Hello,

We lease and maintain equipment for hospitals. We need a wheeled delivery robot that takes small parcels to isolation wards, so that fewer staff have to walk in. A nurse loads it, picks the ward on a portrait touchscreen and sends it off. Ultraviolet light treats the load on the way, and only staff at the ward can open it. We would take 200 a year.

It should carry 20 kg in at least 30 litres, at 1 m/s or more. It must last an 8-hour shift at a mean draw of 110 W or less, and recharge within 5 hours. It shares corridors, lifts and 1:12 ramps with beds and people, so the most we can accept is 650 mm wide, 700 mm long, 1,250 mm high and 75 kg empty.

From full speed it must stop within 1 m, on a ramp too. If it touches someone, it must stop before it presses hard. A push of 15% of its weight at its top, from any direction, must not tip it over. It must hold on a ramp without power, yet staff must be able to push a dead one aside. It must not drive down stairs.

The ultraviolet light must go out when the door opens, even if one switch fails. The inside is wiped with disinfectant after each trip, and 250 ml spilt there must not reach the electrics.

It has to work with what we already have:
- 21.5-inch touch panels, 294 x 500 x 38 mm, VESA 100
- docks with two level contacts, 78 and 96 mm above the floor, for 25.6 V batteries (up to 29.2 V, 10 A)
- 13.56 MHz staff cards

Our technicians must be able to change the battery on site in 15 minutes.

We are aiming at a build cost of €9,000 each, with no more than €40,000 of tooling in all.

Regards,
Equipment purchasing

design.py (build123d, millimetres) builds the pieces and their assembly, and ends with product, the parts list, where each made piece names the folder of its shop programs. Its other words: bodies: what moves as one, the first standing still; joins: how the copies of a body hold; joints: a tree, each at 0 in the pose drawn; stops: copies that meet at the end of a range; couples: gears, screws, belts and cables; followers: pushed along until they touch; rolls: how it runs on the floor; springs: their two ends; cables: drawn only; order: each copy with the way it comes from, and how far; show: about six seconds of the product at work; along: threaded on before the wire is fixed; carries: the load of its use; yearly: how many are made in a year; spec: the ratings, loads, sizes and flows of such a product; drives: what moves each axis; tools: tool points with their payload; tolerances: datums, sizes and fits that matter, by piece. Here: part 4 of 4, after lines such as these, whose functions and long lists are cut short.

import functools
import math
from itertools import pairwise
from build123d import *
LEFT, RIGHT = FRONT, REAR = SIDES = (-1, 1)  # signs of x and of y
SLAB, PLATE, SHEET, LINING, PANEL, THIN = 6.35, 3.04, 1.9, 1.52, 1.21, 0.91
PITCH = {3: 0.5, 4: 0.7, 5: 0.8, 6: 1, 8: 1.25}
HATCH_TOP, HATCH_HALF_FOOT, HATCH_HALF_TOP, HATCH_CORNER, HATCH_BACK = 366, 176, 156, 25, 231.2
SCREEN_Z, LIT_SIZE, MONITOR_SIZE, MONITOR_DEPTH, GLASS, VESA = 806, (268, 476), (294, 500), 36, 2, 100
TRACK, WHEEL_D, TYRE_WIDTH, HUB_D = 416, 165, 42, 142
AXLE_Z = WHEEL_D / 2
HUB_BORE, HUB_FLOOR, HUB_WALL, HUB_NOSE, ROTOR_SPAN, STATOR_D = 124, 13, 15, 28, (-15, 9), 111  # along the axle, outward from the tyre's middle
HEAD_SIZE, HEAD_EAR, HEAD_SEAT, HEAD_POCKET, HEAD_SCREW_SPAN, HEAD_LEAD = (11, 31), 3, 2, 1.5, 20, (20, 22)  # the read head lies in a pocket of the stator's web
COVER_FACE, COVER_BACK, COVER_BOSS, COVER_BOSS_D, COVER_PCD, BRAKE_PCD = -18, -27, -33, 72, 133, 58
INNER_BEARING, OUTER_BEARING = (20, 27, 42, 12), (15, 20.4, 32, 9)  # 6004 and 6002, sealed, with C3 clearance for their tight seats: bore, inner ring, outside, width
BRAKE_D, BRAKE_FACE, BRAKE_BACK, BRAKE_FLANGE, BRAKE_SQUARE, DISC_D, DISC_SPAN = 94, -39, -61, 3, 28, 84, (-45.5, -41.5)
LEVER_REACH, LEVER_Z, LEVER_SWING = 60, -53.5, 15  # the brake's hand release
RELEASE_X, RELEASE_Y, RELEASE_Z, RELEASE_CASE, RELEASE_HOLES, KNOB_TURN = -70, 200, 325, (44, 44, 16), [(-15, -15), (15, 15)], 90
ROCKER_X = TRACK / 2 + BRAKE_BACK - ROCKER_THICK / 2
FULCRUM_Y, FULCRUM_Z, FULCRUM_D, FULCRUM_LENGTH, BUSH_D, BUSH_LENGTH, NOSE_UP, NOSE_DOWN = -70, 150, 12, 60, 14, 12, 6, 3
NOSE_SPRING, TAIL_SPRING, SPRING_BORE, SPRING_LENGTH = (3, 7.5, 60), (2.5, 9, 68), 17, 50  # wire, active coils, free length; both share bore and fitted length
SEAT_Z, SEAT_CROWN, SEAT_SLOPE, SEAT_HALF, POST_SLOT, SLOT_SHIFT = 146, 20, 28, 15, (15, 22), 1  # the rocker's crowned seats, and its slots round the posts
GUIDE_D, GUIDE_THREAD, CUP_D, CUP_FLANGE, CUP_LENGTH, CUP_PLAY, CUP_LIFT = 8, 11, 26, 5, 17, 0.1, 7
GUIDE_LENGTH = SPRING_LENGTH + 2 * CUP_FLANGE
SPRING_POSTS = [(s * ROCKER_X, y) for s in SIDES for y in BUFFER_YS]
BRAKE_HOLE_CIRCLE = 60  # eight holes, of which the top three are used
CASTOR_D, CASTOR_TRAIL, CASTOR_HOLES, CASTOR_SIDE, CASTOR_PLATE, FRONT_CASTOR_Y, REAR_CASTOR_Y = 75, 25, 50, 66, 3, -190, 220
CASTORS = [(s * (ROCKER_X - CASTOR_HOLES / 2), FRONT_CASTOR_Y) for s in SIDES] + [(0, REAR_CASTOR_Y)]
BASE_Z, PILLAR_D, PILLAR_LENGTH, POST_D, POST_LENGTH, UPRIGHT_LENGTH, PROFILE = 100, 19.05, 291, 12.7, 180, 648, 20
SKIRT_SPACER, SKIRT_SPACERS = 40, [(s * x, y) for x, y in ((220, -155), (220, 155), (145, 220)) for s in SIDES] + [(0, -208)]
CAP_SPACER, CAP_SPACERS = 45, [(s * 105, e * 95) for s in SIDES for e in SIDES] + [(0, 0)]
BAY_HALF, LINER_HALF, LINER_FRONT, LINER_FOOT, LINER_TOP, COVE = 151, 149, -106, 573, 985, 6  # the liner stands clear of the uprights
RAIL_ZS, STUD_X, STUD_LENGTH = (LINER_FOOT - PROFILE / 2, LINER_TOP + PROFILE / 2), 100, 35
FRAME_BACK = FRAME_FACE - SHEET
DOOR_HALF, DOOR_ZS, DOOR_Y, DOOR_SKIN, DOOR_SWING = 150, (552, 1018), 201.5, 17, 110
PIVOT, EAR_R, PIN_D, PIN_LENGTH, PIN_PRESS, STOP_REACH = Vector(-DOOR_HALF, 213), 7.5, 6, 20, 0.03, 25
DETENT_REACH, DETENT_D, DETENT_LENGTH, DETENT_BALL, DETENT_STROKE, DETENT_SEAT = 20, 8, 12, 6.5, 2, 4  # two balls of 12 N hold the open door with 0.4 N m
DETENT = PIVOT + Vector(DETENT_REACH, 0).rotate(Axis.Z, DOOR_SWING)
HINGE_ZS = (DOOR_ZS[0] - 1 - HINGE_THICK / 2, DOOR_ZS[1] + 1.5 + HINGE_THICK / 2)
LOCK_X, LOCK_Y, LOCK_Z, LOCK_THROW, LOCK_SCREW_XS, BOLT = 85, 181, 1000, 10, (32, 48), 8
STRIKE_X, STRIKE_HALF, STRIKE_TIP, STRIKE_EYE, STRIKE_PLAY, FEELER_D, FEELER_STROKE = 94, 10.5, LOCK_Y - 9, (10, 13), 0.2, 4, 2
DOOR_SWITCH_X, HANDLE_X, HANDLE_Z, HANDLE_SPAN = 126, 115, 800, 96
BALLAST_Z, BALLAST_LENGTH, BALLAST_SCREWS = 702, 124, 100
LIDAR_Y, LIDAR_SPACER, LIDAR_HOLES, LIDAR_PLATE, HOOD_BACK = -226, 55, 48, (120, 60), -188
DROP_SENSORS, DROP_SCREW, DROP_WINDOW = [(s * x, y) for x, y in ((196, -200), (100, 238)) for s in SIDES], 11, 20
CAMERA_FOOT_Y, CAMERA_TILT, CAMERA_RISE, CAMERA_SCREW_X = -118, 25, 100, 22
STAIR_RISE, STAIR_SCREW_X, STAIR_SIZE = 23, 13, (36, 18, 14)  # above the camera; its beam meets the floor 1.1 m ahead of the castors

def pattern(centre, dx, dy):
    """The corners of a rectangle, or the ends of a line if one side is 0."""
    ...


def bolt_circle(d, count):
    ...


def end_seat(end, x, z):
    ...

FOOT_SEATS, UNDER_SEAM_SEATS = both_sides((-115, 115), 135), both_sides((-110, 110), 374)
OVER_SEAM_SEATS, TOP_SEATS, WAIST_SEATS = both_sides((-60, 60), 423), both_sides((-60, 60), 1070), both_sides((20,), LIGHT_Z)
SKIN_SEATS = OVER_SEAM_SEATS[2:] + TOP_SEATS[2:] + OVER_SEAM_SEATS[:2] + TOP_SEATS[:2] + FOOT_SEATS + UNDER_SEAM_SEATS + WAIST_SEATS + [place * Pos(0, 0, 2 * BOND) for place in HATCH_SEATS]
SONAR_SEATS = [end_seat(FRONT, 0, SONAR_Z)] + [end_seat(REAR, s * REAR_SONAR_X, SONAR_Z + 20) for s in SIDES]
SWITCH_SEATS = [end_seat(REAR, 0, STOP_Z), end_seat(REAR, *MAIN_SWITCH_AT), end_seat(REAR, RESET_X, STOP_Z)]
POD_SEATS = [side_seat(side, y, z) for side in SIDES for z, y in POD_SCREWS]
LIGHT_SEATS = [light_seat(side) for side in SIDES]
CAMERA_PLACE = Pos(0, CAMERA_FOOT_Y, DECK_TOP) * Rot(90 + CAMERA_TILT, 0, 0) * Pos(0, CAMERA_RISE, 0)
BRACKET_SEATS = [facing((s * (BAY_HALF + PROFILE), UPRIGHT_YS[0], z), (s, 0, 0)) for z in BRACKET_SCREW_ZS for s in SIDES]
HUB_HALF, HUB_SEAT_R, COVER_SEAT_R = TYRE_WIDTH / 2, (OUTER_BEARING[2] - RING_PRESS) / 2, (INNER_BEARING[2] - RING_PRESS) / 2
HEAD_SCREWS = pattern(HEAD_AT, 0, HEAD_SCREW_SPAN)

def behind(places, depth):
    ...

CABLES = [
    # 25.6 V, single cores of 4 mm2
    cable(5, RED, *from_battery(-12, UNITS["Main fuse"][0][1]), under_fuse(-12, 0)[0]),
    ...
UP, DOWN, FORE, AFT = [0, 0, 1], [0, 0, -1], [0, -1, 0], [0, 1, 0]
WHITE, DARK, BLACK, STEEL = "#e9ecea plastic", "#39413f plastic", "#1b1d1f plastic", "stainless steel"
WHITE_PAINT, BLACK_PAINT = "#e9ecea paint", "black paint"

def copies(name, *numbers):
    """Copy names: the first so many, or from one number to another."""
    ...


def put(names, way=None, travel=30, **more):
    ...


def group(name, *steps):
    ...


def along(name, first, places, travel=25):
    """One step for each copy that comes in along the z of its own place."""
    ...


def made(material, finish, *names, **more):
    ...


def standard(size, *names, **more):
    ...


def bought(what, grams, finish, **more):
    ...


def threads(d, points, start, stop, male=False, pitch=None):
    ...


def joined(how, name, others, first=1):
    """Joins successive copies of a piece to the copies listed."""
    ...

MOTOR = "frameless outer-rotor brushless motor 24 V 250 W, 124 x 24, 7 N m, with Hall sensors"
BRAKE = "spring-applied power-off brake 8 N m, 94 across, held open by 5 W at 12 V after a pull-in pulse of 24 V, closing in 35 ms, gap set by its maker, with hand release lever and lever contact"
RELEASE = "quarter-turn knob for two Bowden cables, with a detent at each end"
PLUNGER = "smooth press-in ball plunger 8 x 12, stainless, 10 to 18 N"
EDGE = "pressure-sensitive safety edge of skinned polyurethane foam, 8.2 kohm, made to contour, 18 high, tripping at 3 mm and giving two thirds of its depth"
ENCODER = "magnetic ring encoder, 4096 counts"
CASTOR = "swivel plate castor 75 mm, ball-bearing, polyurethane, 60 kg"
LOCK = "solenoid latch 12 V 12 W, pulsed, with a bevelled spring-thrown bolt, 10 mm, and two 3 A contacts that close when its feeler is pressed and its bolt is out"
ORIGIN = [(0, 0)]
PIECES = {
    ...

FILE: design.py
    **made("resin", BLACK, "Lidar hood"),
    **made("resin", "#35c4f0 plastic", "Left light lens", "Right light lens"),
    **made("acrylic", "#8c1822 plastic", "Camera window"),
    **made("acrylic", BLACK, "Pod window"),
    **made("acrylic", "#8890b8 plastic", "Reader pad"),
    **made("mild steel S235", BLACK_PAINT, "Base plate", "Bridge", "Battery stop", "Battery strap", "Lidar plate", "Camera bracket", "Castor shoe", "Hatch ledge", "Release bracket"),
    **made("aluminium 5052-H32", "aluminium", "Deck", "Roof", "Screen bracket"),
    **made("aluminium 6061-T6", "aluminium", "Pillar", "Bridge post", "Spring post", "Rocker", "Rocker fork", "Hinge block"),
    **made("aluminium 6061-T6", "black anodised aluminium", "Wheel hub", "Hub cover"),
    **made("aluminium 6063-T6", "aluminium", "Upright", "Cross rail"),
    **made("steel C45", "steel", "Axle"),
    **made("steel C45", "zinc steel", "Axle clamp"),
    **made("stainless steel 304", STEEL, "Liner front", "Liner pan", "Door frame", "Hinge bar", "Shelf runner", "Shelf", "Lamp guard", "Door lining", "Strike"),
    **made("brass C260", "nickel", "Charging strip"),
    **made("rubber NR", "black rubber", "Buffer"),
    **made("acetal (POM)", "white plastic", "Spring cup", "Front foot"),
    **made("spring steel", "steel", "Nose spring", "Tail spring"),
    **made("foam", "dark grey rubber", "Screen gasket", "Strap pad"),
    **made("FR4", "green plastic", "Power board", "Control board", "Light board"),
    "Motor stator": bought(MOTOR, 950, "copper", threads=threads(3, HEAD_SCREWS, HEAD_SEAT, -3)),
    "Motor rotor": bought(MOTOR, 380, "steel"),
    "Brake body": bought(BRAKE, 900, "blackened steel", threads=threads(5, bolt_circle(BRAKE_HOLE_CIRCLE, 8), BRAKE_BACK, BRAKE_BACK + 12)),
    "Brake disc": bought(BRAKE, 50, BLACK),
    "Brake hub": bought(BRAKE, 100, "steel"),
    "Brake lever": bought(BRAKE, 7, "zinc steel"),
    "Brake release case": bought(RELEASE, 70, BLACK, threads=threads(4, RELEASE_HOLES, 0, 9)),
    "Brake release knob": bought(RELEASE, 20, BLACK),
    "Detent body": bought(PLUNGER, 2.5, STEEL),
    "Detent ball": bought(PLUNGER, 1.1, STEEL),
    "Encoder ring": bought(ENCODER, 25, BLACK),
    "Encoder head": bought(ENCODER, 5, "green plastic"),
    "Tyre": bought("solid polyurethane stretch-on tyre 165 x 42", 250, "black rubber", material="TPU"),
    "Castor plate": bought(CASTOR, 170, "blackened steel"),
    "Castor fork": bought(CASTOR, 180, "blackened steel"),
    "Castor wheel": bought(CASTOR, 120, "black rubber"),
    "Rocker bush": bought("flanged steel-backed PTFE plain bearing 12 x 14 x 12", 5, "zinc steel"),
    "Spring guide screw": bought("shoulder screw ISO 7379, 8 x 60, M6", 31, "blackened steel", threads=threads(6, ORIGIN, -GUIDE_LENGTH, -GUIDE_LENGTH - GUIDE_THREAD, True)),
    "Door bush": bought("flanged steel-backed PTFE plain bearing 6 x 8 x 4", 1, "zinc steel"),
    "Door gasket": bought("hollow D seal 8 x 6, self-adhesive, 10 N/m at a quarter's squeeze", 23, "dark grey rubber", material="silicone"),
    "Hinge sleeve": bought("spacer sleeve 4.3 x 8 x 4", 1, STEEL),
    "Handle sleeve": bought("spacer sleeve 4.3 x 8 x 18", 5, STEEL),
    "Rail washer": bought("square washer 20 x 20 x 3 for M5", 9, "zinc steel"),
    "Liner stud": bought("weld stud M5 x 35", 5, STEEL, material="stainless steel 304", threads=threads(5, ORIGIN, 2, STUD_LENGTH, True)),
    "Shelf peg": bought("weld pin 5 x 8", 1.2, STEEL, material="stainless steel 304"),
    "Cable clip": bought("adhesive cable tie mount with its tie", 0.6, "white plastic"),
    "Ring terminal": bought("crimp ring terminal M3, 1.5 mm2", 0.15, "nickel"),
    "Main fuse": bought("MIDI fuse 40 A 58 V in a covered holder", 40, BLACK),
    "Battery": bought("LiFePO4 battery pack 25.6 V 42 Ah (56 cells 32700) with protection board (BMS), thermistor and RS485 charge gauge", 9300, "#27508c plastic"),
    "Contactor": bought("DC contactor 50 A with mirror contact, coil 18 to 32 V with economiser and suppressor", 200, BLACK),
    "Safety relay": bought("configurable two-channel safety relay 18 to 32 V with inputs for safety edges, sensors, reset and speed, delayed outputs and RS485", 320, "yellow plastic"),
    "Motor driver": bought("two-channel brushless servo driver 20 to 48 V, 15 A rated and 30 A peak a channel, RS485, with logic supply, safe torque off and two safe brake outputs that pull in at 24 V and hold at 12 V", 450, "black anodised aluminium"),
    "Computer": bought("fanless computer 12 V 25 W with Wi-Fi and inertial sensor", 900, "black anodised aluminium"),
    "Converter": bought("DC-DC converter 24 V to 12 V 10 A", 280, "aluminium"),
    "Speaker": bought("boxed loudspeaker 4 ohm 3 W", 60, BLACK),
    "Fan": bought("fan 80 x 25, 12 V 1.5 W", 80, BLACK),
    "Antenna": bought("adhesive Wi-Fi antenna", 20, BLACK),
    "Lidar": bought("2D lidar scanner 12 V 3 W, 25 m", 190, BLACK, threads=threads(3, pattern((0, 0), LIDAR_HOLES, LIDAR_HOLES), 0, 8)),
    "Depth camera": bought("stereo depth camera, USB", 70, "aluminium", threads=threads(3, pattern((0, 0), 2 * CAMERA_SCREW_X, 0), 0, 8)),
    "Pod camera": bought("time-of-flight camera module, USB", 20, BLACK),
    "Drop sensor": bought("infrared drop sensor 10 to 30 V, switching output", 15, BLACK, threads=threads(3, pattern((0, 0), 2 * DROP_SCREW, 0), 0, -8)),
    "Stair sensor": bought("time-of-flight distance switch 10 to 30 V, 4 m", 15, BLACK, threads=threads(3, pattern((0, 0), 2 * STAIR_SCREW_X, 0), 0, 8)),
    "Sonar": bought("sealed ultrasonic sensor 12 V, RS485", 12, "#7d8583 plastic"),
    "Card reader": bought("13.56 MHz card reader module 5 V", 8, BLACK),
    "Bumper safety edge": bought(f"{EDGE}, 35 deep ahead and 22 at the sides", 270, "black rubber", material="foam"),
    "Rear safety edge": bought(f"{EDGE}, 36 deep behind and 26 at the sides", 360, "black rubber", material="foam"),
    "Screen": bought("21.5 inch LCD panel with driver board and back pan, 12 V 20 W, VESA 100", 2900, "zinc steel", threads=threads(4, pattern((0, 0), VESA, VESA), -MONITOR_DEPTH, 10 - MONITOR_DEPTH)),
    "Touch glass": bought("21.5 inch capacitive touch glass, toughened", 730, "#b583c4 plastic", material="glass"),
    "Emergency stop button": bought("emergency stop button 22 mm, two normally closed contacts", 60, "red plastic", threads=threads(22, ORIGIN, 0, -14, True, 1)),
    "Main switch": bought("rotary main switch 22 mm, 32 V 32 A DC", 50, BLACK, threads=threads(22, ORIGIN, 0, -14, True, 1)),
    "Reset button": bought("momentary push button 22 mm, 30 V 3 A", 35, "blue plastic", threads=threads(22, ORIGIN, 0, -14, True, 1)),
    "Panel nut": bought("panel nut M22 x 1", 4, BLACK, threads=threads(22, ORIGIN, 0, 5, False, 1)),
    "Lock case": bought(LOCK, 140, "zinc steel", threads=[{"male": False, "d": 4, "pitch": PITCH[4], "from": [x, FRAME_BACK, 0], "to": [x, FRAME_BACK - 9, 0]} for x in LOCK_SCREW_XS]),
    "Lock bolt": bought(LOCK, 15, STEEL),
    "Lock feeler": bought(LOCK, 0.8, STEEL),
    "Door switch": bought("magnetic door interlock switch 30 V 2 A", 8, "white plastic"),
    "Door handle": bought("bow handle, 96 mm centres", 45, "aluminium", threads=threads(4, pattern((0, 0), 0, HANDLE_SPAN), 0, 10)),
    "UV lamp": bought("UV-C lamp T5 G5 8 W, 16 x 288", 25, "clear", material="glass"),
    "Lamp holder": bought("waterproof G5 end cap with silicone sleeve for a 16 mm tube and moulded-in lead, on a snap-on foot", 8, "white plastic", threads=threads(3, ORIGIN, 0, 9)),
    "Lamp ballast": bought("electronic ballast 12 V for two 8 W lamps", 90, "white plastic", threads=threads(3, pattern((0, 0), 0, BALLAST_SCREWS), 0, 9)),
    "Base grommet": bought("strain-relief grommet 22 x 6.4, split", 4, "black rubber", material="rubber EPDM"),
    "Edge grommet": bought("rubber grommet 10 x 6.4", 1, "black rubber", material="rubber EPDM"),
    "Deck grommet": bought("rubber grommet 36 x 3", 4, "black rubber", material="rubber EPDM"),
    "Lamp grommet": bought("rubber grommet 10 x 1.2, with a bore of 1.5 that stretches over a 2 mm lead", 0.5, "black rubber", material="rubber EPDM"),
    "Sensor grommet": bought("push-in rubber cable bush for a hole of 10", 0.7, "black rubber", material="rubber EPDM"),
    "Lead sleeve": bought("silicone cable sleeve 6.5 x 7.5", 0.1, "black rubber", material="silicone"),
    "Slot nut": bought("spring-ball slot nut M5 for slot 6", 2.4, "zinc steel", threads=threads(5, ORIGIN, -0.4, -5.5)),
    **{name: bought(f"hexagon spacer M5 x {length}, male and female", round(0.62 * length), "zinc steel", threads=threads(5, ORIGIN, 0, -7, True) + threads(5, ORIGIN, length, length - 12))
       for name, length in (("Skirt spacer", SKIRT_SPACER), ("Cap spacer", CAP_SPACER), ("Lidar spacer", LIDAR_SPACER))},
    **standard("BEARING 6004", "Inboard bearing inner ring", "Inboard bearing outer ring"),
    **standard("BEARING 6002", "Outboard bearing inner ring", "Outboard bearing outer ring"),
    # Screws into metal carry a pre-applied locking patch; liquid thread lock would crack the ABS
    **standard("ISO7380 M3x8", "Board screw", "Lidar screw", "Encoder screw", "Camera screw", "Holder screw", "Ballast screw"),
    **standard("ISO7380 M3x12", "Drop sensor screw"),
    **standard("ISO7380 M4x6", "Ledge screw", "Guard screw"),
    **standard("ISO7380 M4x8", "Stop screw", "Strap screw", "Relay screw", "Driver screw", "Release screw", "Deck screw", "Camera foot screw", "Lock screw", "Screen screw"),
    **standard("ISO7380 M4x10", "Skin screw", "Pod screw", "Brake hub screw"),
    **standard("ISO7380 M4x25", "Handle screw"),
    **standard("ISO7380 M5x12", "Upright screw"),
    **standard("ISO7380 M5x12", "Skirt screw", "Cap screw", finish="blackened steel"),
    **standard("ISO7380 M5x16", "Screen bracket screw", "Lidar foot screw"),
    **standard("ISO7380 M5x35", "Rail screw"),
    **standard("ISO7380 M6x20", "Castor screw"),
    **standard("ISO4762 M4x12", "Hub screw"),
    **standard("ISO4762 M4x20", "Hinge screw"),
    **standard("ISO4762 M4x30", "Fan screw"),
    **standard("ISO4762 M5x40", "Brake screw"),
    **standard("ISO4762 M6x16", "Post screw", "Pillar screw"),
    **standard("ISO4762 M6x20", "Fork screw", "Foot screw"),
    **standard("ISO4762 M6x25", "Clamp screw"),
    **standard("ISO4762 M6x50", "Nose screw"),
    **standard("ISO4026 M5x12", "Pin set screw"),
    **standard("TAPPING 2.2x6.5", "Light screw"),
    **standard("ISO7040 M6", "Castor nut"),
    **standard("ISO7040 M5", "Liner nut"),
    **standard("ISO10511 M3", "Terminal nut"),
    **standard("DIN137 M4", "Skin washer"),
    **standard("DIN137 M5", "Skirt washer", "Cap washer", finish="blackened steel"),
    **standard("ISO4032 M3", "Contact nut"),
    **standard("ISO4032 M8", "Spring post nut"),
    **standard("STUD M3x25", "Contact stud"),
    **standard("CLINCH M4", "Deck nut", "Tab nut", "Bridge nut", "Guard nut"),  # the last in the hard grade for stainless sheet
    **standard("CLINCH M5", "Roof nut"),
    **standard("STANDOFF M3x10", "Standoff"),
    **standard("INSERT M3x6", "Hood insert"),
    **standard("INSERT M4x6", "Pod insert", "Seam insert"),
    **standard("ISO2338 6x20", "Hinge pin", "Door stop pin"),
    **standard("ISO2338 12x60", "Rocker pin"),  # class h8: an m6 pin would bind in the pressed-in bushes
    **standard("MAGNET 12x5", "Door magnet"),
}

HANDS, CASTOR_NAMES = ((1, "left", LEFT), (2, "right", RIGHT)), ("left castor", "right castor", "rear castor")
SPRINGS = [(2 * n - 1 + k, f"{hand} {end} cup", f"{end.capitalize()} spring-{n}", n) for n, hand, _ in HANDS for k, end in enumerate(("nose", "tail"))]  # post, cup's body, spring, rocker
DETENTS = ((1, "lower detent", DOWN), (2, "upper detent", UP))


def share(name, n, count):
    """The copies that belong to drive unit n, which has count of them."""
    return copies(name, (n - 1) * count + 1, n * count)


def wheel_steps(n, hand, side):
    out, inward = [side, 0, 0], [-side, 0, 0]
    return [
        group(f"{hand} hub", put(f"Wheel hub-{n}"), put([f"Outboard bearing outer ring-{n}", f"Outboard bearing inner ring-{n}"], inward, 50),
              put(f"Encoder ring-{n}", inward, 45), put(f"Motor rotor-{n}", inward, 40), put(f"Tyre-{n}", out, 55)),
        group(f"{hand} cover", put(f"Hub cover-{n}"), put([f"Inboard bearing outer ring-{n}", f"Inboard bearing inner ring-{n}"], out, 20)),
        group(f"{hand} rocker", put(f"Rocker-{n}"), put(f"Rocker bush-{2 * n - 1}", [-1, 0, 0]), put(f"Rocker bush-{2 * n}", [1, 0, 0]),
              put(f"Rocker fork-{n}", DOWN, 110), put(f"Rocker pin-{n}", out, 70), put(share("Pin set screw", n, 2), UP)),
        # two long studs in the hub's threads run in the cover's holes, and keep the magnets off the stator while the hub goes on
        group(f"{hand} drive", put(f"Axle-{n}"), put(f"Lead sleeve-{n}", UP), put(f"Motor stator-{n}", out, 45), put(f"Encoder head-{n}", out), put(share("Encoder screw", n, 2), out), put(f"@{hand} cover", inward, 85),
              put(f"@{hand} hub", out, 55), put(share("Hub screw", n, 6), inward), put(f"Brake hub-{n}", inward, 70), put(share("Brake hub screw", n, 3), inward),
              put([f"Brake {part}-{n}" for part in ("body", "disc", "lever")], inward, 65), put(f"@{hand} rocker", UP, 100), put(share("Brake screw", n, 3), inward, 50),
              put(f"Axle clamp-{n}", DOWN), put(share("Clamp screw", n, 2), DOWN)),
    ]


def pod_steps(n, hand, side):
    pod = f"{hand.capitalize()} pod-1"
    return group(f"{hand} pod", put(pod), *along("Pod insert", 2 * n - 1, behind(POD_SEATS[2 * n - 2:2 * n], 0), 15), put(f"Pod camera-{n}", [-side, 0, 0], 50), put(f"Pod window-{n}", FORE))


def hatch_step(name, end):
    """A hatch's tongues are tucked behind the shell, and its foot is swung in."""
    top = end_seat(end, 0, HATCH_TOP).position
    return put(name, turn={"at": list(top), "axis": [end, 0, 0], "angle": 12}, path=[[0, 4 * end, -16], [0, 90 * end, 0]])


CAMERA_WAY = Plane(CAMERA_PLACE).z_dir

ORDER = [
    *[step for hand in HANDS for step in wheel_steps(*hand)],
    *[group(f"spring {k}", put(f"Spring post-{k}"), put(f"Spring cup-{k}", UP), put(spring, UP), put(f"Spring cup-{k + 4}", UP), put(f"Spring guide screw-{k}", UP, 80)) for k, _, spring, _ in SPRINGS],
    group("bridge", put("Bridge-1"), put(copies("Standoff", 4) + copies("Bridge nut", 4), DOWN), put("Motor driver-1", UP), put(copies("Driver screw", 4), UP, 45),
          put("Power board-1", UP), put(copies("Board screw", 4), UP)),
    group("hood", put("Lidar hood-1"), put(copies("Hood insert", 4), DOWN)),
    group("scanner", put("Lidar plate-1"), put("Lidar-1", UP), put(copies("Lidar screw", 4), DOWN),
          put("@hood", path=[[0, 0, 0.5], [0, 0, 2]]), put(copies("Lidar screw", 5, 8), DOWN), put(copies("Lidar spacer", 4), DOWN)),
    *[group(f"contact {n}", put(f"Charging strip-{n}"), put(share("Contact stud", n, 2), FORE)) for n in (1, 2)],
    group("skirt", put("Skirt-1"), put("Contact block-1", FORE), put("@contact 1", FORE), put("@contact 2", FORE), put(copies("Contact nut", 4), AFT),
          put(copies("Ring terminal", 2), AFT), put(copies("Terminal nut", 2), AFT),
          put("Bumper safety edge-1", FORE, 240), put("Rear safety edge-1", DOWN, 50)),
    group("camera", put("Camera bracket-1"), put(["Depth camera-1", "Stair sensor-1"], CAMERA_WAY), put(copies("Camera screw", 4), -CAMERA_WAY)),
    *[group(f"{hand} runner", put(f"Shelf runner-{n}"), put(share("Shelf peg", n, 2), UP)) for n, hand, _ in HANDS],
    group("floor", put("Liner pan-1"), put(copies("Liner stud", 4), DOWN)),
    group("ceiling", put("Liner pan-2"), put(copies("Liner stud", 5, 8), UP), *[put(f"@{hand} runner", DOWN, 40) for _, hand, _ in HANDS]),
    group("front wall", put("Liner front-1"), put(copies("Guard nut", 4), FORE)),
    group("door frame", put("Door frame-1"), put(copies("Hinge bar", 2), FORE)),
    *[group(f"lamp {n}", put(f"UV lamp-{n}"), put(f"Lamp holder-{2 * n - 1}", DOWN), put(f"Lamp holder-{2 * n}", UP)) for n in (1, 2)],
    group("cabinet", put("@floor"), put("@ceiling", UP), put("@door frame", AFT), put("@front wall", FORE), put(copies("Lamp grommet", 4), FORE),
          put("@lamp 1", AFT, 320), put("@lamp 2", AFT, 320), put(copies("Holder screw", 4), FORE), put("Lamp ballast-1", FORE), put(copies("Ballast screw", 2), AFT, 320),
          put("Lamp guard-1", AFT, 320), put(copies("Guard screw", 4), AFT, 320),
          put(["Lock case-1", "Lock bolt-1", "Lock feeler-1"], path=[[0, -8, 0], [0, 0, 100]]), put(copies("Lock screw", 2), AFT), put("Door switch-1", path=[[0, -10, 0], [0, 0, 100]]),
          put("Door gasket-1", AFT), put(copies("Cable clip", 4), [-1, 0, 0]), put(copies("Cable clip", 5, 16), [1, 0, 0])),
    # the frame is built round the cabinet
    group("frame", put("@cabinet"), put(copies("Cross rail", 2), DOWN, 50), put(copies("Cross rail", 3, 4), UP, 100),
          put(copies("Rail washer", 9, 12), DOWN), put(copies("Liner nut", 4), DOWN), put(copies("Rail washer", 13, 16), UP, 80), put(copies("Liner nut", 5, 8), UP, 80),
          *[put([f"Upright-{n}", f"Upright-{n + 2}"], [side, 0, 0]) for n, _, side in HANDS],
          *[put(share("Slot nut", level, 2), UP, 500) for level in (1, 2, 3, 4)],
          *[put(share(name, n, 4), [side, 0, 0], 45) for name in ("Rail washer", "Rail screw") for n, _, side in HANDS]),

    group("tower", put("Deck-1"), put(copies("Deck nut", 14), DOWN), put(copies("Deck nut", 15, 18), UP), *along("Tab nut", 1, behind(UNDER_SEAM_SEATS + OVER_SEAM_SEATS, 0), 10),
          put(copies("Standoff", 5, 8), DOWN), put(copies("Deck grommet", 2), UP), put(["Computer-1", "Converter-1", "Speaker-1", "Fan-1", "Control board-1"], UP, 60),
          put(copies("Deck screw", 8) + copies("Fan screw", 4) + copies("Board screw", 5, 8), UP, 70), put("@camera", UP), put(copies("Camera foot screw", 2), UP),
          put(["Main fuse-1", "Release bracket-1"], DOWN), put(copies("Deck screw", 9, 10) + copies("Release screw", 2), DOWN, 100),
          put(["Brake release case-1", "Brake release knob-1"], AFT), put(copies("Release screw", 3, 4), FORE),
          put(copies("Pillar", 6), DOWN), put(copies("Pillar screw", 7, 12), UP), put("@frame", UP, 150), put(copies("Upright screw", 4), DOWN)),
    group("roof", put("Roof-1"), put(copies("Roof nut", 5), DOWN), *along("Tab nut", 9, behind(TOP_SEATS, 0), 10), put(copies("Cap spacer", 5) + copies("Antenna", 2), UP)),
    group("screen", put("Screen-1"), put("Touch glass-1", FORE), put("Screen gasket-1", FORE), put(copies("Screen bracket", 2), AFT), put(copies("Screen screw", 4), AFT)),
    group("base front", put("Base shell-1"), put("Reader pad-1", FORE), put("Card reader-1", AFT)),
    group("front hatch", put("Front hatch-1"), put(copies("Hatch tongue", 2), AFT), *along("Sonar", 1, SONAR_SEATS[:1])),
    group("rear hatch", put("Rear hatch-1"), put(copies("Hatch tongue", 3, 4), FORE), *along("Sonar", 2, SONAR_SEATS[1:])),
    *[pod_steps(*hand) for hand in HANDS],
    *[group(f"{hand} seam tab", put(f"Seam tab-{n}"), *along("Seam insert", n, WAIST_SEATS[n - 1:n], 12)) for n, hand, _ in HANDS],
    group("tower front", put("Tower front shell-1"), put("Screen bezel-1", FORE), put("Camera scoop-1", AFT, 60), put("Camera window-1", FORE, 50),
          *[step for n, hand, side in HANDS for step in (
              put(f"{hand.capitalize()} light lens-1", Plane(LIGHT_SEATS[n - 1]).z_dir), put(f"Light board-{n}", -Plane(LIGHT_SEATS[n - 1]).z_dir),
              put(share("Light screw", n, 2), -Plane(LIGHT_SEATS[n - 1]).z_dir), put(f"@{hand} pod", [side, 0, 0]), put(f"@{hand} seam tab", [-side, 0, 0]))],
          *along("Pod screw", 1, behind(POD_SEATS, 0))),
    group("tower rear", put("Tower rear shell-1"), put("Emergency stop button-1", AFT, 50), *along("Main switch", 1, SWITCH_SEATS[1:2], 50),
          put("Reset button-1", AFT, 50), *along("Panel nut", 1, behind(SWITCH_SEATS, 0), 50)),
    group("strap", put("Battery strap-1"), put("Strap pad-1", DOWN)),
    group("door", put("Door lining-1"), put("Strike-1", FORE), put("Door bush-1", DOWN), put("Door bush-2", UP), put("Door magnet-1", AFT), put("Door skin-1", AFT),
          put(copies("Handle sleeve", 2), AFT), put("Door handle-1", AFT), put(copies("Handle screw", 2), FORE)),
    *[group(f"hinge {n}", put(f"Hinge block-{n}"), put([f"Hinge pin-{n}", f"Door stop pin-{n}"], way), put([f"Detent body-{n}", f"Detent ball-{n}"], way)) for n, way in ((1, UP), (2, DOWN))],
    put("Base plate-1"),
    put(copies("Base grommet", 3) + copies("Sensor grommet", 4) + ["Edge grommet-1"] + copies("Buffer", 4), UP), put(copies("Drop sensor", 4), DOWN), put(copies("Drop sensor screw", 8), UP),
    put(copies("Hatch ledge", 2), UP), put(copies("Ledge screw", 4), UP),
    put("Front foot-1", DOWN), put("Foot screw-1", UP),
    put("@left drive", UP, 130), put("@right drive", UP, 130), put(copies("Fork screw", 8), DOWN),
    put(copies("Castor shoe", 2), DOWN), *[put([f"Castor {part}-{n}" for part in ("plate", "fork", "wheel")], DOWN) for n in (1, 2, 3)],
    put(copies("Castor screw", 8) + copies("Nose screw", 4), UP, 60),
    *[put(copies("Castor nut", first, first + 1), path=[[0, 0, -12], [30 * side, 0, 0], [0, 0, -100]]) for first, side in zip(range(1, 12, 2), SIDES * 3)],
    *[put(f"@spring {k}", UP, 80) for k, *_ in SPRINGS], put(copies("Spring post nut", 4), DOWN),
    put(copies("Bridge post", 4), UP), put(copies("Post screw", 4), DOWN),
    put(copies("Battery stop", 2), UP), put(copies("Stop screw", 4), UP, 40), put("Battery-1", UP, 200),
    put("@strap", UP, 190), put(copies("Strap screw", 2), UP, 190),
    put(["Contactor-1", "Safety relay-1"], UP, 70), put(copies("Relay screw", 4), UP, 110),
    put("@bridge", UP), put(copies("Post screw", 5, 8), UP),
    put("@scanner", UP), put(copies("Lidar foot screw", 4), DOWN),
    put("@tower", UP, 230), put(copies("Pillar screw", 6), DOWN),
    put(copies("Skirt spacer", 7), DOWN), put("@skirt", DOWN, 130), put(copies("Skirt washer", 7), DOWN), put(copies("Skirt screw", 7), DOWN),
    put("Shelf-1", path=[[0, 0, 12], [0, 280, 0]]),
    put("@roof", UP), put(copies("Upright screw", 5, 8), UP),
    put("@tower rear", AFT, 290), *along("Skin washer", 1, SKIN_SEATS[:4]), *along("Skin screw", 1, SKIN_SEATS[:4]),
    put(copies("Hinge sleeve", 4), AFT), put("@door", AFT, 50, aside={"Lock bolt-1": [-LOCK_THROW, 0, 0]}),
    put("@hinge 1", path=[[0, 0, -8], [0, 40, 0]]), put("@hinge 2", path=[[0, 0, 8], [0, 40, 0]]), put(copies("Hinge screw", 4), FORE),
    put("@screen", FORE, 120), *along("Screen bracket screw", 1, BRACKET_SEATS),
    put("@base front", FORE, 290), put("Base shell-2", AFT, 290), put("@tower front", FORE, 290),
    hatch_step("@front hatch", FRONT), hatch_step("@rear hatch", REAR), *along("Skin washer", 5, SKIN_SEATS[4:]), *along("Skin screw", 5, SKIN_SEATS[4:]),
    put("Top cap-1", UP), put(copies("Cap washer", 5), UP), put(copies("Cap screw", 5), UP),
]

JOINS = [
    *[join for n in (1, 2) for join in (
        [f"Axle clamp-{n}", f"Axle-{n}", "clamp"], [f"Motor stator-{n}", f"Axle-{n}", "press"], [f"Lead sleeve-{n}", f"Axle-{n}", "press"],
        [f"Inboard bearing outer ring-{n}", f"Hub cover-{n}", "press"], [f"Outboard bearing outer ring-{n}", f"Wheel hub-{n}", "press"],
        *[[f"{name}-{n}", f"Wheel hub-{n}", "glue"] for name in ("Motor rotor", "Encoder ring")], [f"Tyre-{n}", f"Wheel hub-{n}", "press"],
        *[[bush, f"Rocker-{n}", "press"] for bush in share("Rocker bush", n, 2)],
        *[[f"{name}-{n}", f"Hinge block-{n}", "press"] for name in ("Hinge pin", "Door stop pin", "Detent body")])],
    *joined("glue", "Buffer", ["Base plate-1"] * 4), *joined("press", "Sensor grommet", ["Base plate-1"] * 4),
    # Standoffs, nuts and studs are self-clinching: pressed in until the sheet flows into their knurl and groove
    *joined("press", "Standoff", ["Bridge-1"] * 4 + ["Deck-1"] * 4), *joined("press", "Deck nut", ["Deck-1"] * 18), *joined("press", "Bridge nut", ["Bridge-1"] * 4),
    *joined("press", "Tab nut", ["Deck-1"] * 8 + ["Roof-1"] * 4), *joined("press", "Roof nut", ["Roof-1"] * 5),
    *joined("glue", "Hood insert", ["Lidar hood-1"] * 4), *joined("glue", "Pod insert", ["Left pod-1"] * 2 + ["Right pod-1"] * 2),  # cured resin doesn't melt, so these are bonded
    *joined("press", "Seam insert", copies("Seam tab", 2)), *joined("press", "Contact stud", ["Charging strip-1"] * 2 + ["Charging strip-2"] * 2),
    *joined("press", "Door bush", ["Door lining-1"] * 2), *joined("press", "Guard nut", ["Liner front-1"] * 4),
    # The cargo room's seams are TIG welded for their whole length and dressed smooth, so that it holds liquid and light
    ["Liner pan-1", "Liner pan-2", "weld"], *joined("weld", "Liner pan", ["Liner front-1"] * 2), *joined("weld", "Liner pan", ["Door frame-1"] * 2),
    *joined("weld", "Shelf runner", ["Liner pan-2"] * 2), *joined("weld", "Hinge bar", ["Door frame-1"] * 2),
    *joined("weld", "Liner stud", ["Liner pan-1"] * 4 + ["Liner pan-2"] * 4), *joined("weld", "Shelf peg", ["Shelf runner-1"] * 2 + ["Shelf runner-2"] * 2),  # stud welds
    ["Strike-1", "Door lining-1", "weld"],  # spot welds
    *[["Shelf-1", runner, "rests"] for runner in copies("Shelf runner", 2)],
    *joined("press", "Lamp holder", ["UV lamp-1"] * 2 + ["UV lamp-2"] * 2),
    *joined("glue", "Cable clip", copies("Liner pan", 2) * 8),
    *joined("glue", "Hatch tongue", ["Front hatch-1"] * 2 + ["Rear hatch-1"] * 2), *joined("glue", "Sonar", ["Front hatch-1"] + ["Rear hatch-1"] * 2),
    *joined("glue", "Pod window", ["Left pod-1", "Right pod-1"]), *joined("glue", "Pod camera", ["Left pod-1", "Right pod-1"]),
    *joined("glue", "Seam tab", ["Tower front shell-1"] * 2), *joined("glue", "Antenna", ["Roof-1"] * 2),
    *[[f"{name}-1", f"{other}-1", "glue"] for name, other in (
        ("Screen bezel", "Tower front shell"), ("Camera scoop", "Tower front shell"), ("Left light lens", "Tower front shell"), ("Right light lens", "Tower front shell"),
        ("Camera window", "Camera scoop"), ("Reader pad", "Base shell"), ("Card reader", "Base shell"), ("Contact block", "Skirt"), ("Bumper safety edge", "Skirt"), ("Rear safety edge", "Skirt"),
        ("Door switch", "Door frame"), ("Door magnet", "Door lining"),
        ("Touch glass", "Screen"), ("Screen gasket", "Touch glass"), ("Strap pad", "Battery strap"), ("Door gasket", "Door frame"), ("Door skin", "Door lining"))],
]

BODIES = {
    "chassis": ["Base plate-1"],
    **{f"{hand} rocker": [f"{name}-{n}" for name in ("Rocker", "Axle clamp", "Axle", "Lead sleeve", "Motor stator", "Encoder head", "Brake body", "Inboard bearing inner ring", "Outboard bearing inner ring", "Castor shoe", "Castor plate")]
       + [copy for name, count in (("Clamp screw", 2), ("Encoder screw", 2), ("Brake screw", 3), ("Rocker bush", 2), ("Castor screw", 2), ("Nose screw", 2), ("Castor nut", 4)) for copy in share(name, n, count)] for n, hand, _ in HANDS},
    **{f"{hand} wheel": [f"{name}-{n}" for name in ("Wheel hub", "Hub cover", "Tyre", "Motor rotor", "Encoder ring", "Brake hub", "Brake disc", "Inboard bearing outer ring", "Outboard bearing outer ring")]
       + share("Hub screw", n, 6) + share("Brake hub screw", n, 3) for n, hand, _ in HANDS},
    **{f"{hand} brake lever": [f"Brake lever-{n}"] for n, hand, _ in HANDS},
    **{cup: [f"Spring cup-{k}"] for k, cup, _, _ in SPRINGS},
    "release knob": ["Brake release knob-1"],
    **{f"{name} {part}": [f"Castor {part}-{n}"] for n, name in enumerate(CASTOR_NAMES, 1) for part in ("fork", "wheel")},
    "door": ["Door lining-1", "Door skin-1", "Door handle-1", "Strike-1", *copies("Handle sleeve", 2), *copies("Handle screw", 2), "Door magnet-1", *copies("Door bush", 2)],
    "bolt": ["Lock bolt-1"],
    "feeler": ["Lock feeler-1"],
    **{name: [f"Detent ball-{n}"] for n, name, _ in DETENTS},
}

JOINTS = [
    *[joint for _, hand, side in HANDS for joint in (
        {"name": f"{hand} suspension", "type": "hinge", "on": "chassis", "moves": f"{hand} rocker", "at": [side * ROCKER_X, FULCRUM_Y, FULCRUM_Z], "axis": [-1, 0, 0], "range": [-NOSE_DOWN, NOSE_UP], "holds_by": "load"},
        {"name": f"{hand} wheel", "type": "hinge", "on": f"{hand} rocker", "moves": f"{hand} wheel", "at": [side * TRACK / 2, 0, AXLE_Z], "axis": [1, 0, 0]},
        {"name": f"{hand} brake lever", "type": "hinge", "on": f"{hand} rocker", "moves": f"{hand} brake lever", "at": [side * (TRACK / 2 + LEVER_Z), 0, AXLE_Z], "axis": [-1, 0, 0], "range": [0, LEVER_SWING]})],
    *[{"name": cup, "type": "slide", "on": "chassis", "moves": cup, "at": [*SPRING_POSTS[k - 1], SEAT_Z + CUP_FLANGE], "axis": UP, "range": [0, CUP_LIFT]} for k, cup, _, _ in SPRINGS],
    {"name": "brake release", "type": "hinge", "on": "chassis", "moves": "release knob", "at": [RELEASE_X, RELEASE_Y + RELEASE_CASE[2] / 2, RELEASE_Z], "axis": AFT, "range": [0, KNOB_TURN],
     "holds_by": ["Brake release case-1", "Brake release knob-1"]},
    *[joint for name, (x, y), base in zip(CASTOR_NAMES, CASTORS, ("left rocker", "right rocker", "chassis")) for joint in (
        {"name": f"{name} swivel", "type": "hinge", "on": base, "moves": f"{name} fork", "at": [x, y, BASE_Z - 8], "axis": UP},
        {"name": f"{name} wheel", "type": "hinge", "on": f"{name} fork", "moves": f"{name} wheel", "at": [x, y + CASTOR_TRAIL, CASTOR_D / 2], "axis": [1, 0, 0]})],
    {"name": "bolt", "type": "slide", "on": "chassis", "moves": "bolt", "at": [LOCK_X, LOCK_Y, LOCK_Z], "axis": [-1, 0, 0], "range": [0, LOCK_THROW]},
    {"name": "door", "type": "hinge", "on": "chassis", "moves": "door", "at": [PIVOT.X, PIVOT.Y, sum(DOOR_ZS) / 2], "axis": UP, "range": [0, DOOR_SWING], "after": {"bolt": LOCK_THROW},
     "holds_by": ["Detent ball-1", "Door lining-1"]},
    {"name": "feeler", "type": "slide", "on": "chassis", "moves": "feeler", "at": [STRIKE_X + SHEET / 2, STRIKE_TIP - 5, LOCK_Z], "axis": AFT, "range": [-1, FEELER_STROKE]},
    *[{"name": name, "type": "slide", "on": "chassis", "moves": name, "at": [DETENT.X, DETENT.Y, HINGE_ZS[n - 1]], "axis": way, "range": [0, DETENT_STROKE]} for n, name, way in DETENTS],
]

product = {
    "name": "Hospital delivery robot",
    "yearly": 200,
    "pieces": PIECES,
    "bodies": BODIES,
    "joins": JOINS,
    "joints": JOINTS,
    "stops": [
        *[stop for n, hand, _ in HANDS for stop in (
            {"joint": f"{hand} suspension", "at": -NOSE_DOWN, "between": [f"Rocker-{n}", f"Buffer-{2 * n - 1}"]},
            {"joint": f"{hand} suspension", "at": NOSE_UP, "between": [f"Rocker-{n}", f"Buffer-{2 * n}"]})],
        *[{"joint": cup, "at": 0, "between": [f"Spring cup-{k}", f"Spring post-{k}"]} for k, cup, _, _ in SPRINGS],
        {"joint": "door", "at": 0, "between": ["Door lining-1", "Door gasket-1"]},
        {"joint": "door", "at": DOOR_SWING, "between": ["Door lining-1", "Door stop pin-1"]},
    ],
    "couples": [{"follows": f"{hand} brake lever", "drive": "brake release", "ratio": LEVER_SWING / KNOB_TURN, "cable": True} for _, hand, _ in HANDS],
    "followers": [
        *[{"joint": cup, "between": [f"Spring cup-{k}", f"Rocker-{n}"], "toward": -1} for k, cup, _, n in SPRINGS],
        {"joint": "feeler", "between": ["Lock feeler-1", "Strike-1"], "toward": 1},
        *[{"joint": name, "between": [f"Detent ball-{n}", "Door lining-1"], "toward": -1} for n, name, _ in DETENTS],
    ],
    "springs": [{"copy": spring, "from": [cup, [*SPRING_POSTS[k - 1], SEAT_Z + CUP_FLANGE]], "to": ["chassis", [*SPRING_POSTS[k - 1], SEAT_Z + CUP_FLANGE + SPRING_LENGTH]]} for k, cup, spring, _ in SPRINGS],
    "drives": [
        *[{"joint": f"{hand} wheel", "by": [f"Motor stator-{n}", f"Motor rotor-{n}"], "rated": 7, "peak": 18, "speed": 840, "brake": True} for n, hand, _ in HANDS],
        {"joint": "bolt", "by": ["Lock case-1", "Lock bolt-1"], "rated": 8, "peak": 12, "speed": 100},
    ],
    "rolls": {"along": FORE, "wheels": [[f"{hand} wheel", f"Tyre-{n}"] for n, hand, _ in HANDS] + [[f"{name} wheel", f"Castor wheel-{n}"] for n, name in enumerate(CASTOR_NAMES, 1)]},
    "tools": [{"on": "Liner pan-1", "at": [0, 45, LINER_FOOT + PANEL], "payload_kg": 20}],
    "carries": [{"on": ["Liner pan-1"], "newtons": 120}, {"on": ["Shelf-1"], "newtons": 80}],
    "tolerances": {  # the bearing seats are drawn at the middle of their band
        "Wheel hub": {"features": [{"at": [HUB_SEAT_R, 0, HUB_WALL + OUTER_BEARING[3] / 2], "size": "JS6"}]},
        "Hub cover": {"features": [{"at": [COVER_SEAT_R, 0, COVER_FACE - INNER_BEARING[3] / 2], "size": "JS6"}]},
    },
    # Rails
    #   25.6 V 30 A: battery > main fuse (40 A) > main switch > power board. The charging strips feed it 10 A through F4 (15 A) and four diodes.
    #   25.6 V drives, 22 A when the tyres slip: F1 (30 A) > contactor > motor driver, whose brake outputs give 24 V (20 W each) for 0.3 s, and then 12 V (5 W each).
    #   25.6 V 0.8 A: F3 (2 A) > safety relay > contactor coil, driver's logic, drop and stair sensors. All of these bear the dock's 29.2 V.
    #   12 V 7 A: F2 (10 A) > converter > computer (which feeds screen, lidar, cameras and speaker) and control board.
    #   5 V 0.1 A: the control board's regulator > controller and card reader.
    # Power at the parts' full ratings: computer 25, screen 20, lidar 3, fan 1.5, cameras, sonars and converter loss 12, safety rail 20.5, so 82 W standing;
    #   with brakes 10 and traction 26, 118 W driving. Driving two thirds of the time, with the 16 W lamps on for a quarter, the mean is 110 W; the pack's 968 usable Wh last 8.8 h.
    # Loads and inputs
    #   Motors, Hall sensors and encoders: motor driver, by the 8 mm cable through each axle. Brakes and their lever contacts: motor driver, 3.5 mm cables.
    #   Stop button, reset button, both safety edges, four drop sensors and the stair sensor: safety relay, orange cables.
    #   At a stop the relay has the driver ramp down at 1.5 m/s2 (0.6 m from 1.2 m/s, with its delay). At standstill, or if the ramp isn't kept,
    #   it cuts torque and brake current twice: by the driver's safe inputs and by the contactor, whose mirror contact it watches.
    #   The brakes alone hold 194 N, which is 2.2 m/s2 loaded: from 1.2 m/s they need 0.4 m on the level and 0.65 m down a 1:12 ramp.
    #   An edge drops the brakes at once, and the driver brakes too; its torque is cut 0.1 s later, when they have closed.
    #   After the stop button it waits for the reset button, and it charges the driver through the power board's 22 ohm before the contactor closes.
    #   Where only an edge or a floor sensor has tripped, it lets the drives back away, and watches their encoder pulses. It holds reversing to 0.1 m/s and turning on the spot to 0.5 rad/s.
    #   Lidar, cameras and sonars slow the robot to 0.1 m/s before an edge can touch. It then needs 3 mm to trip, 5 mm in the 50 ms of relay and brakes, and 2.3 mm to stop:
    #   10 mm of the 23 that the edge gives, and 16 mm down a 1:12 ramp with no help from the driver. In a turn the rear corners swing out at 0.09 m/s, and need 9 mm of 17.
    #   The knob in the rear hatch frees both brakes without power; their lever contacts then block the drives.
    #   Fan, lock, lamp ballast and blue lights: low-side switches of the control board. The door switch and one lock contact lie in the ballast's feed; the other contact is read.
    #   Sonars, motor driver, safety relay, the battery's gauge and control board: one RS485 line to the computer. Card reader, and the volts of dock and pack: control board.
    #   Lidar: Ethernet; screen: HDMI and USB; depth and pod cameras: USB; antennas: coax; all to the computer.
    # On the boards, plugs of one series and pin count are wired alike, so a lead fits only where it does no harm.
    "cables": CABLES,
    "order": ORDER,
    "show": [
        {"move": {"bolt": LOCK_THROW}, "seconds": 0.3},
        {"move": {"door": DOOR_SWING}, "seconds": 1.2},
        {"move": {"door": 0}, "seconds": 1.2},
        {"move": {"bolt": 0}, "seconds": 0.3},
        {"light": True, "seconds": 0.5},
        {"move": {"roll": 1000}, "seconds": 2.2},
        {"move": {"left wheel": 180, "right wheel": -180, **{f"{name} swivel": turn for name, turn in zip(CASTOR_NAMES, (60, 120, -90))}}, "seconds": 1.3},  # turning on the spot
    ],
    # Mass, payload and running time are estimates
    "spec": {"size": [570, None, 1100], "grams": 60000, "volts": 25.6, "watts": 110, "run_hours": 8, "mates": [["Screen-1", "VESA 100"]]},
}
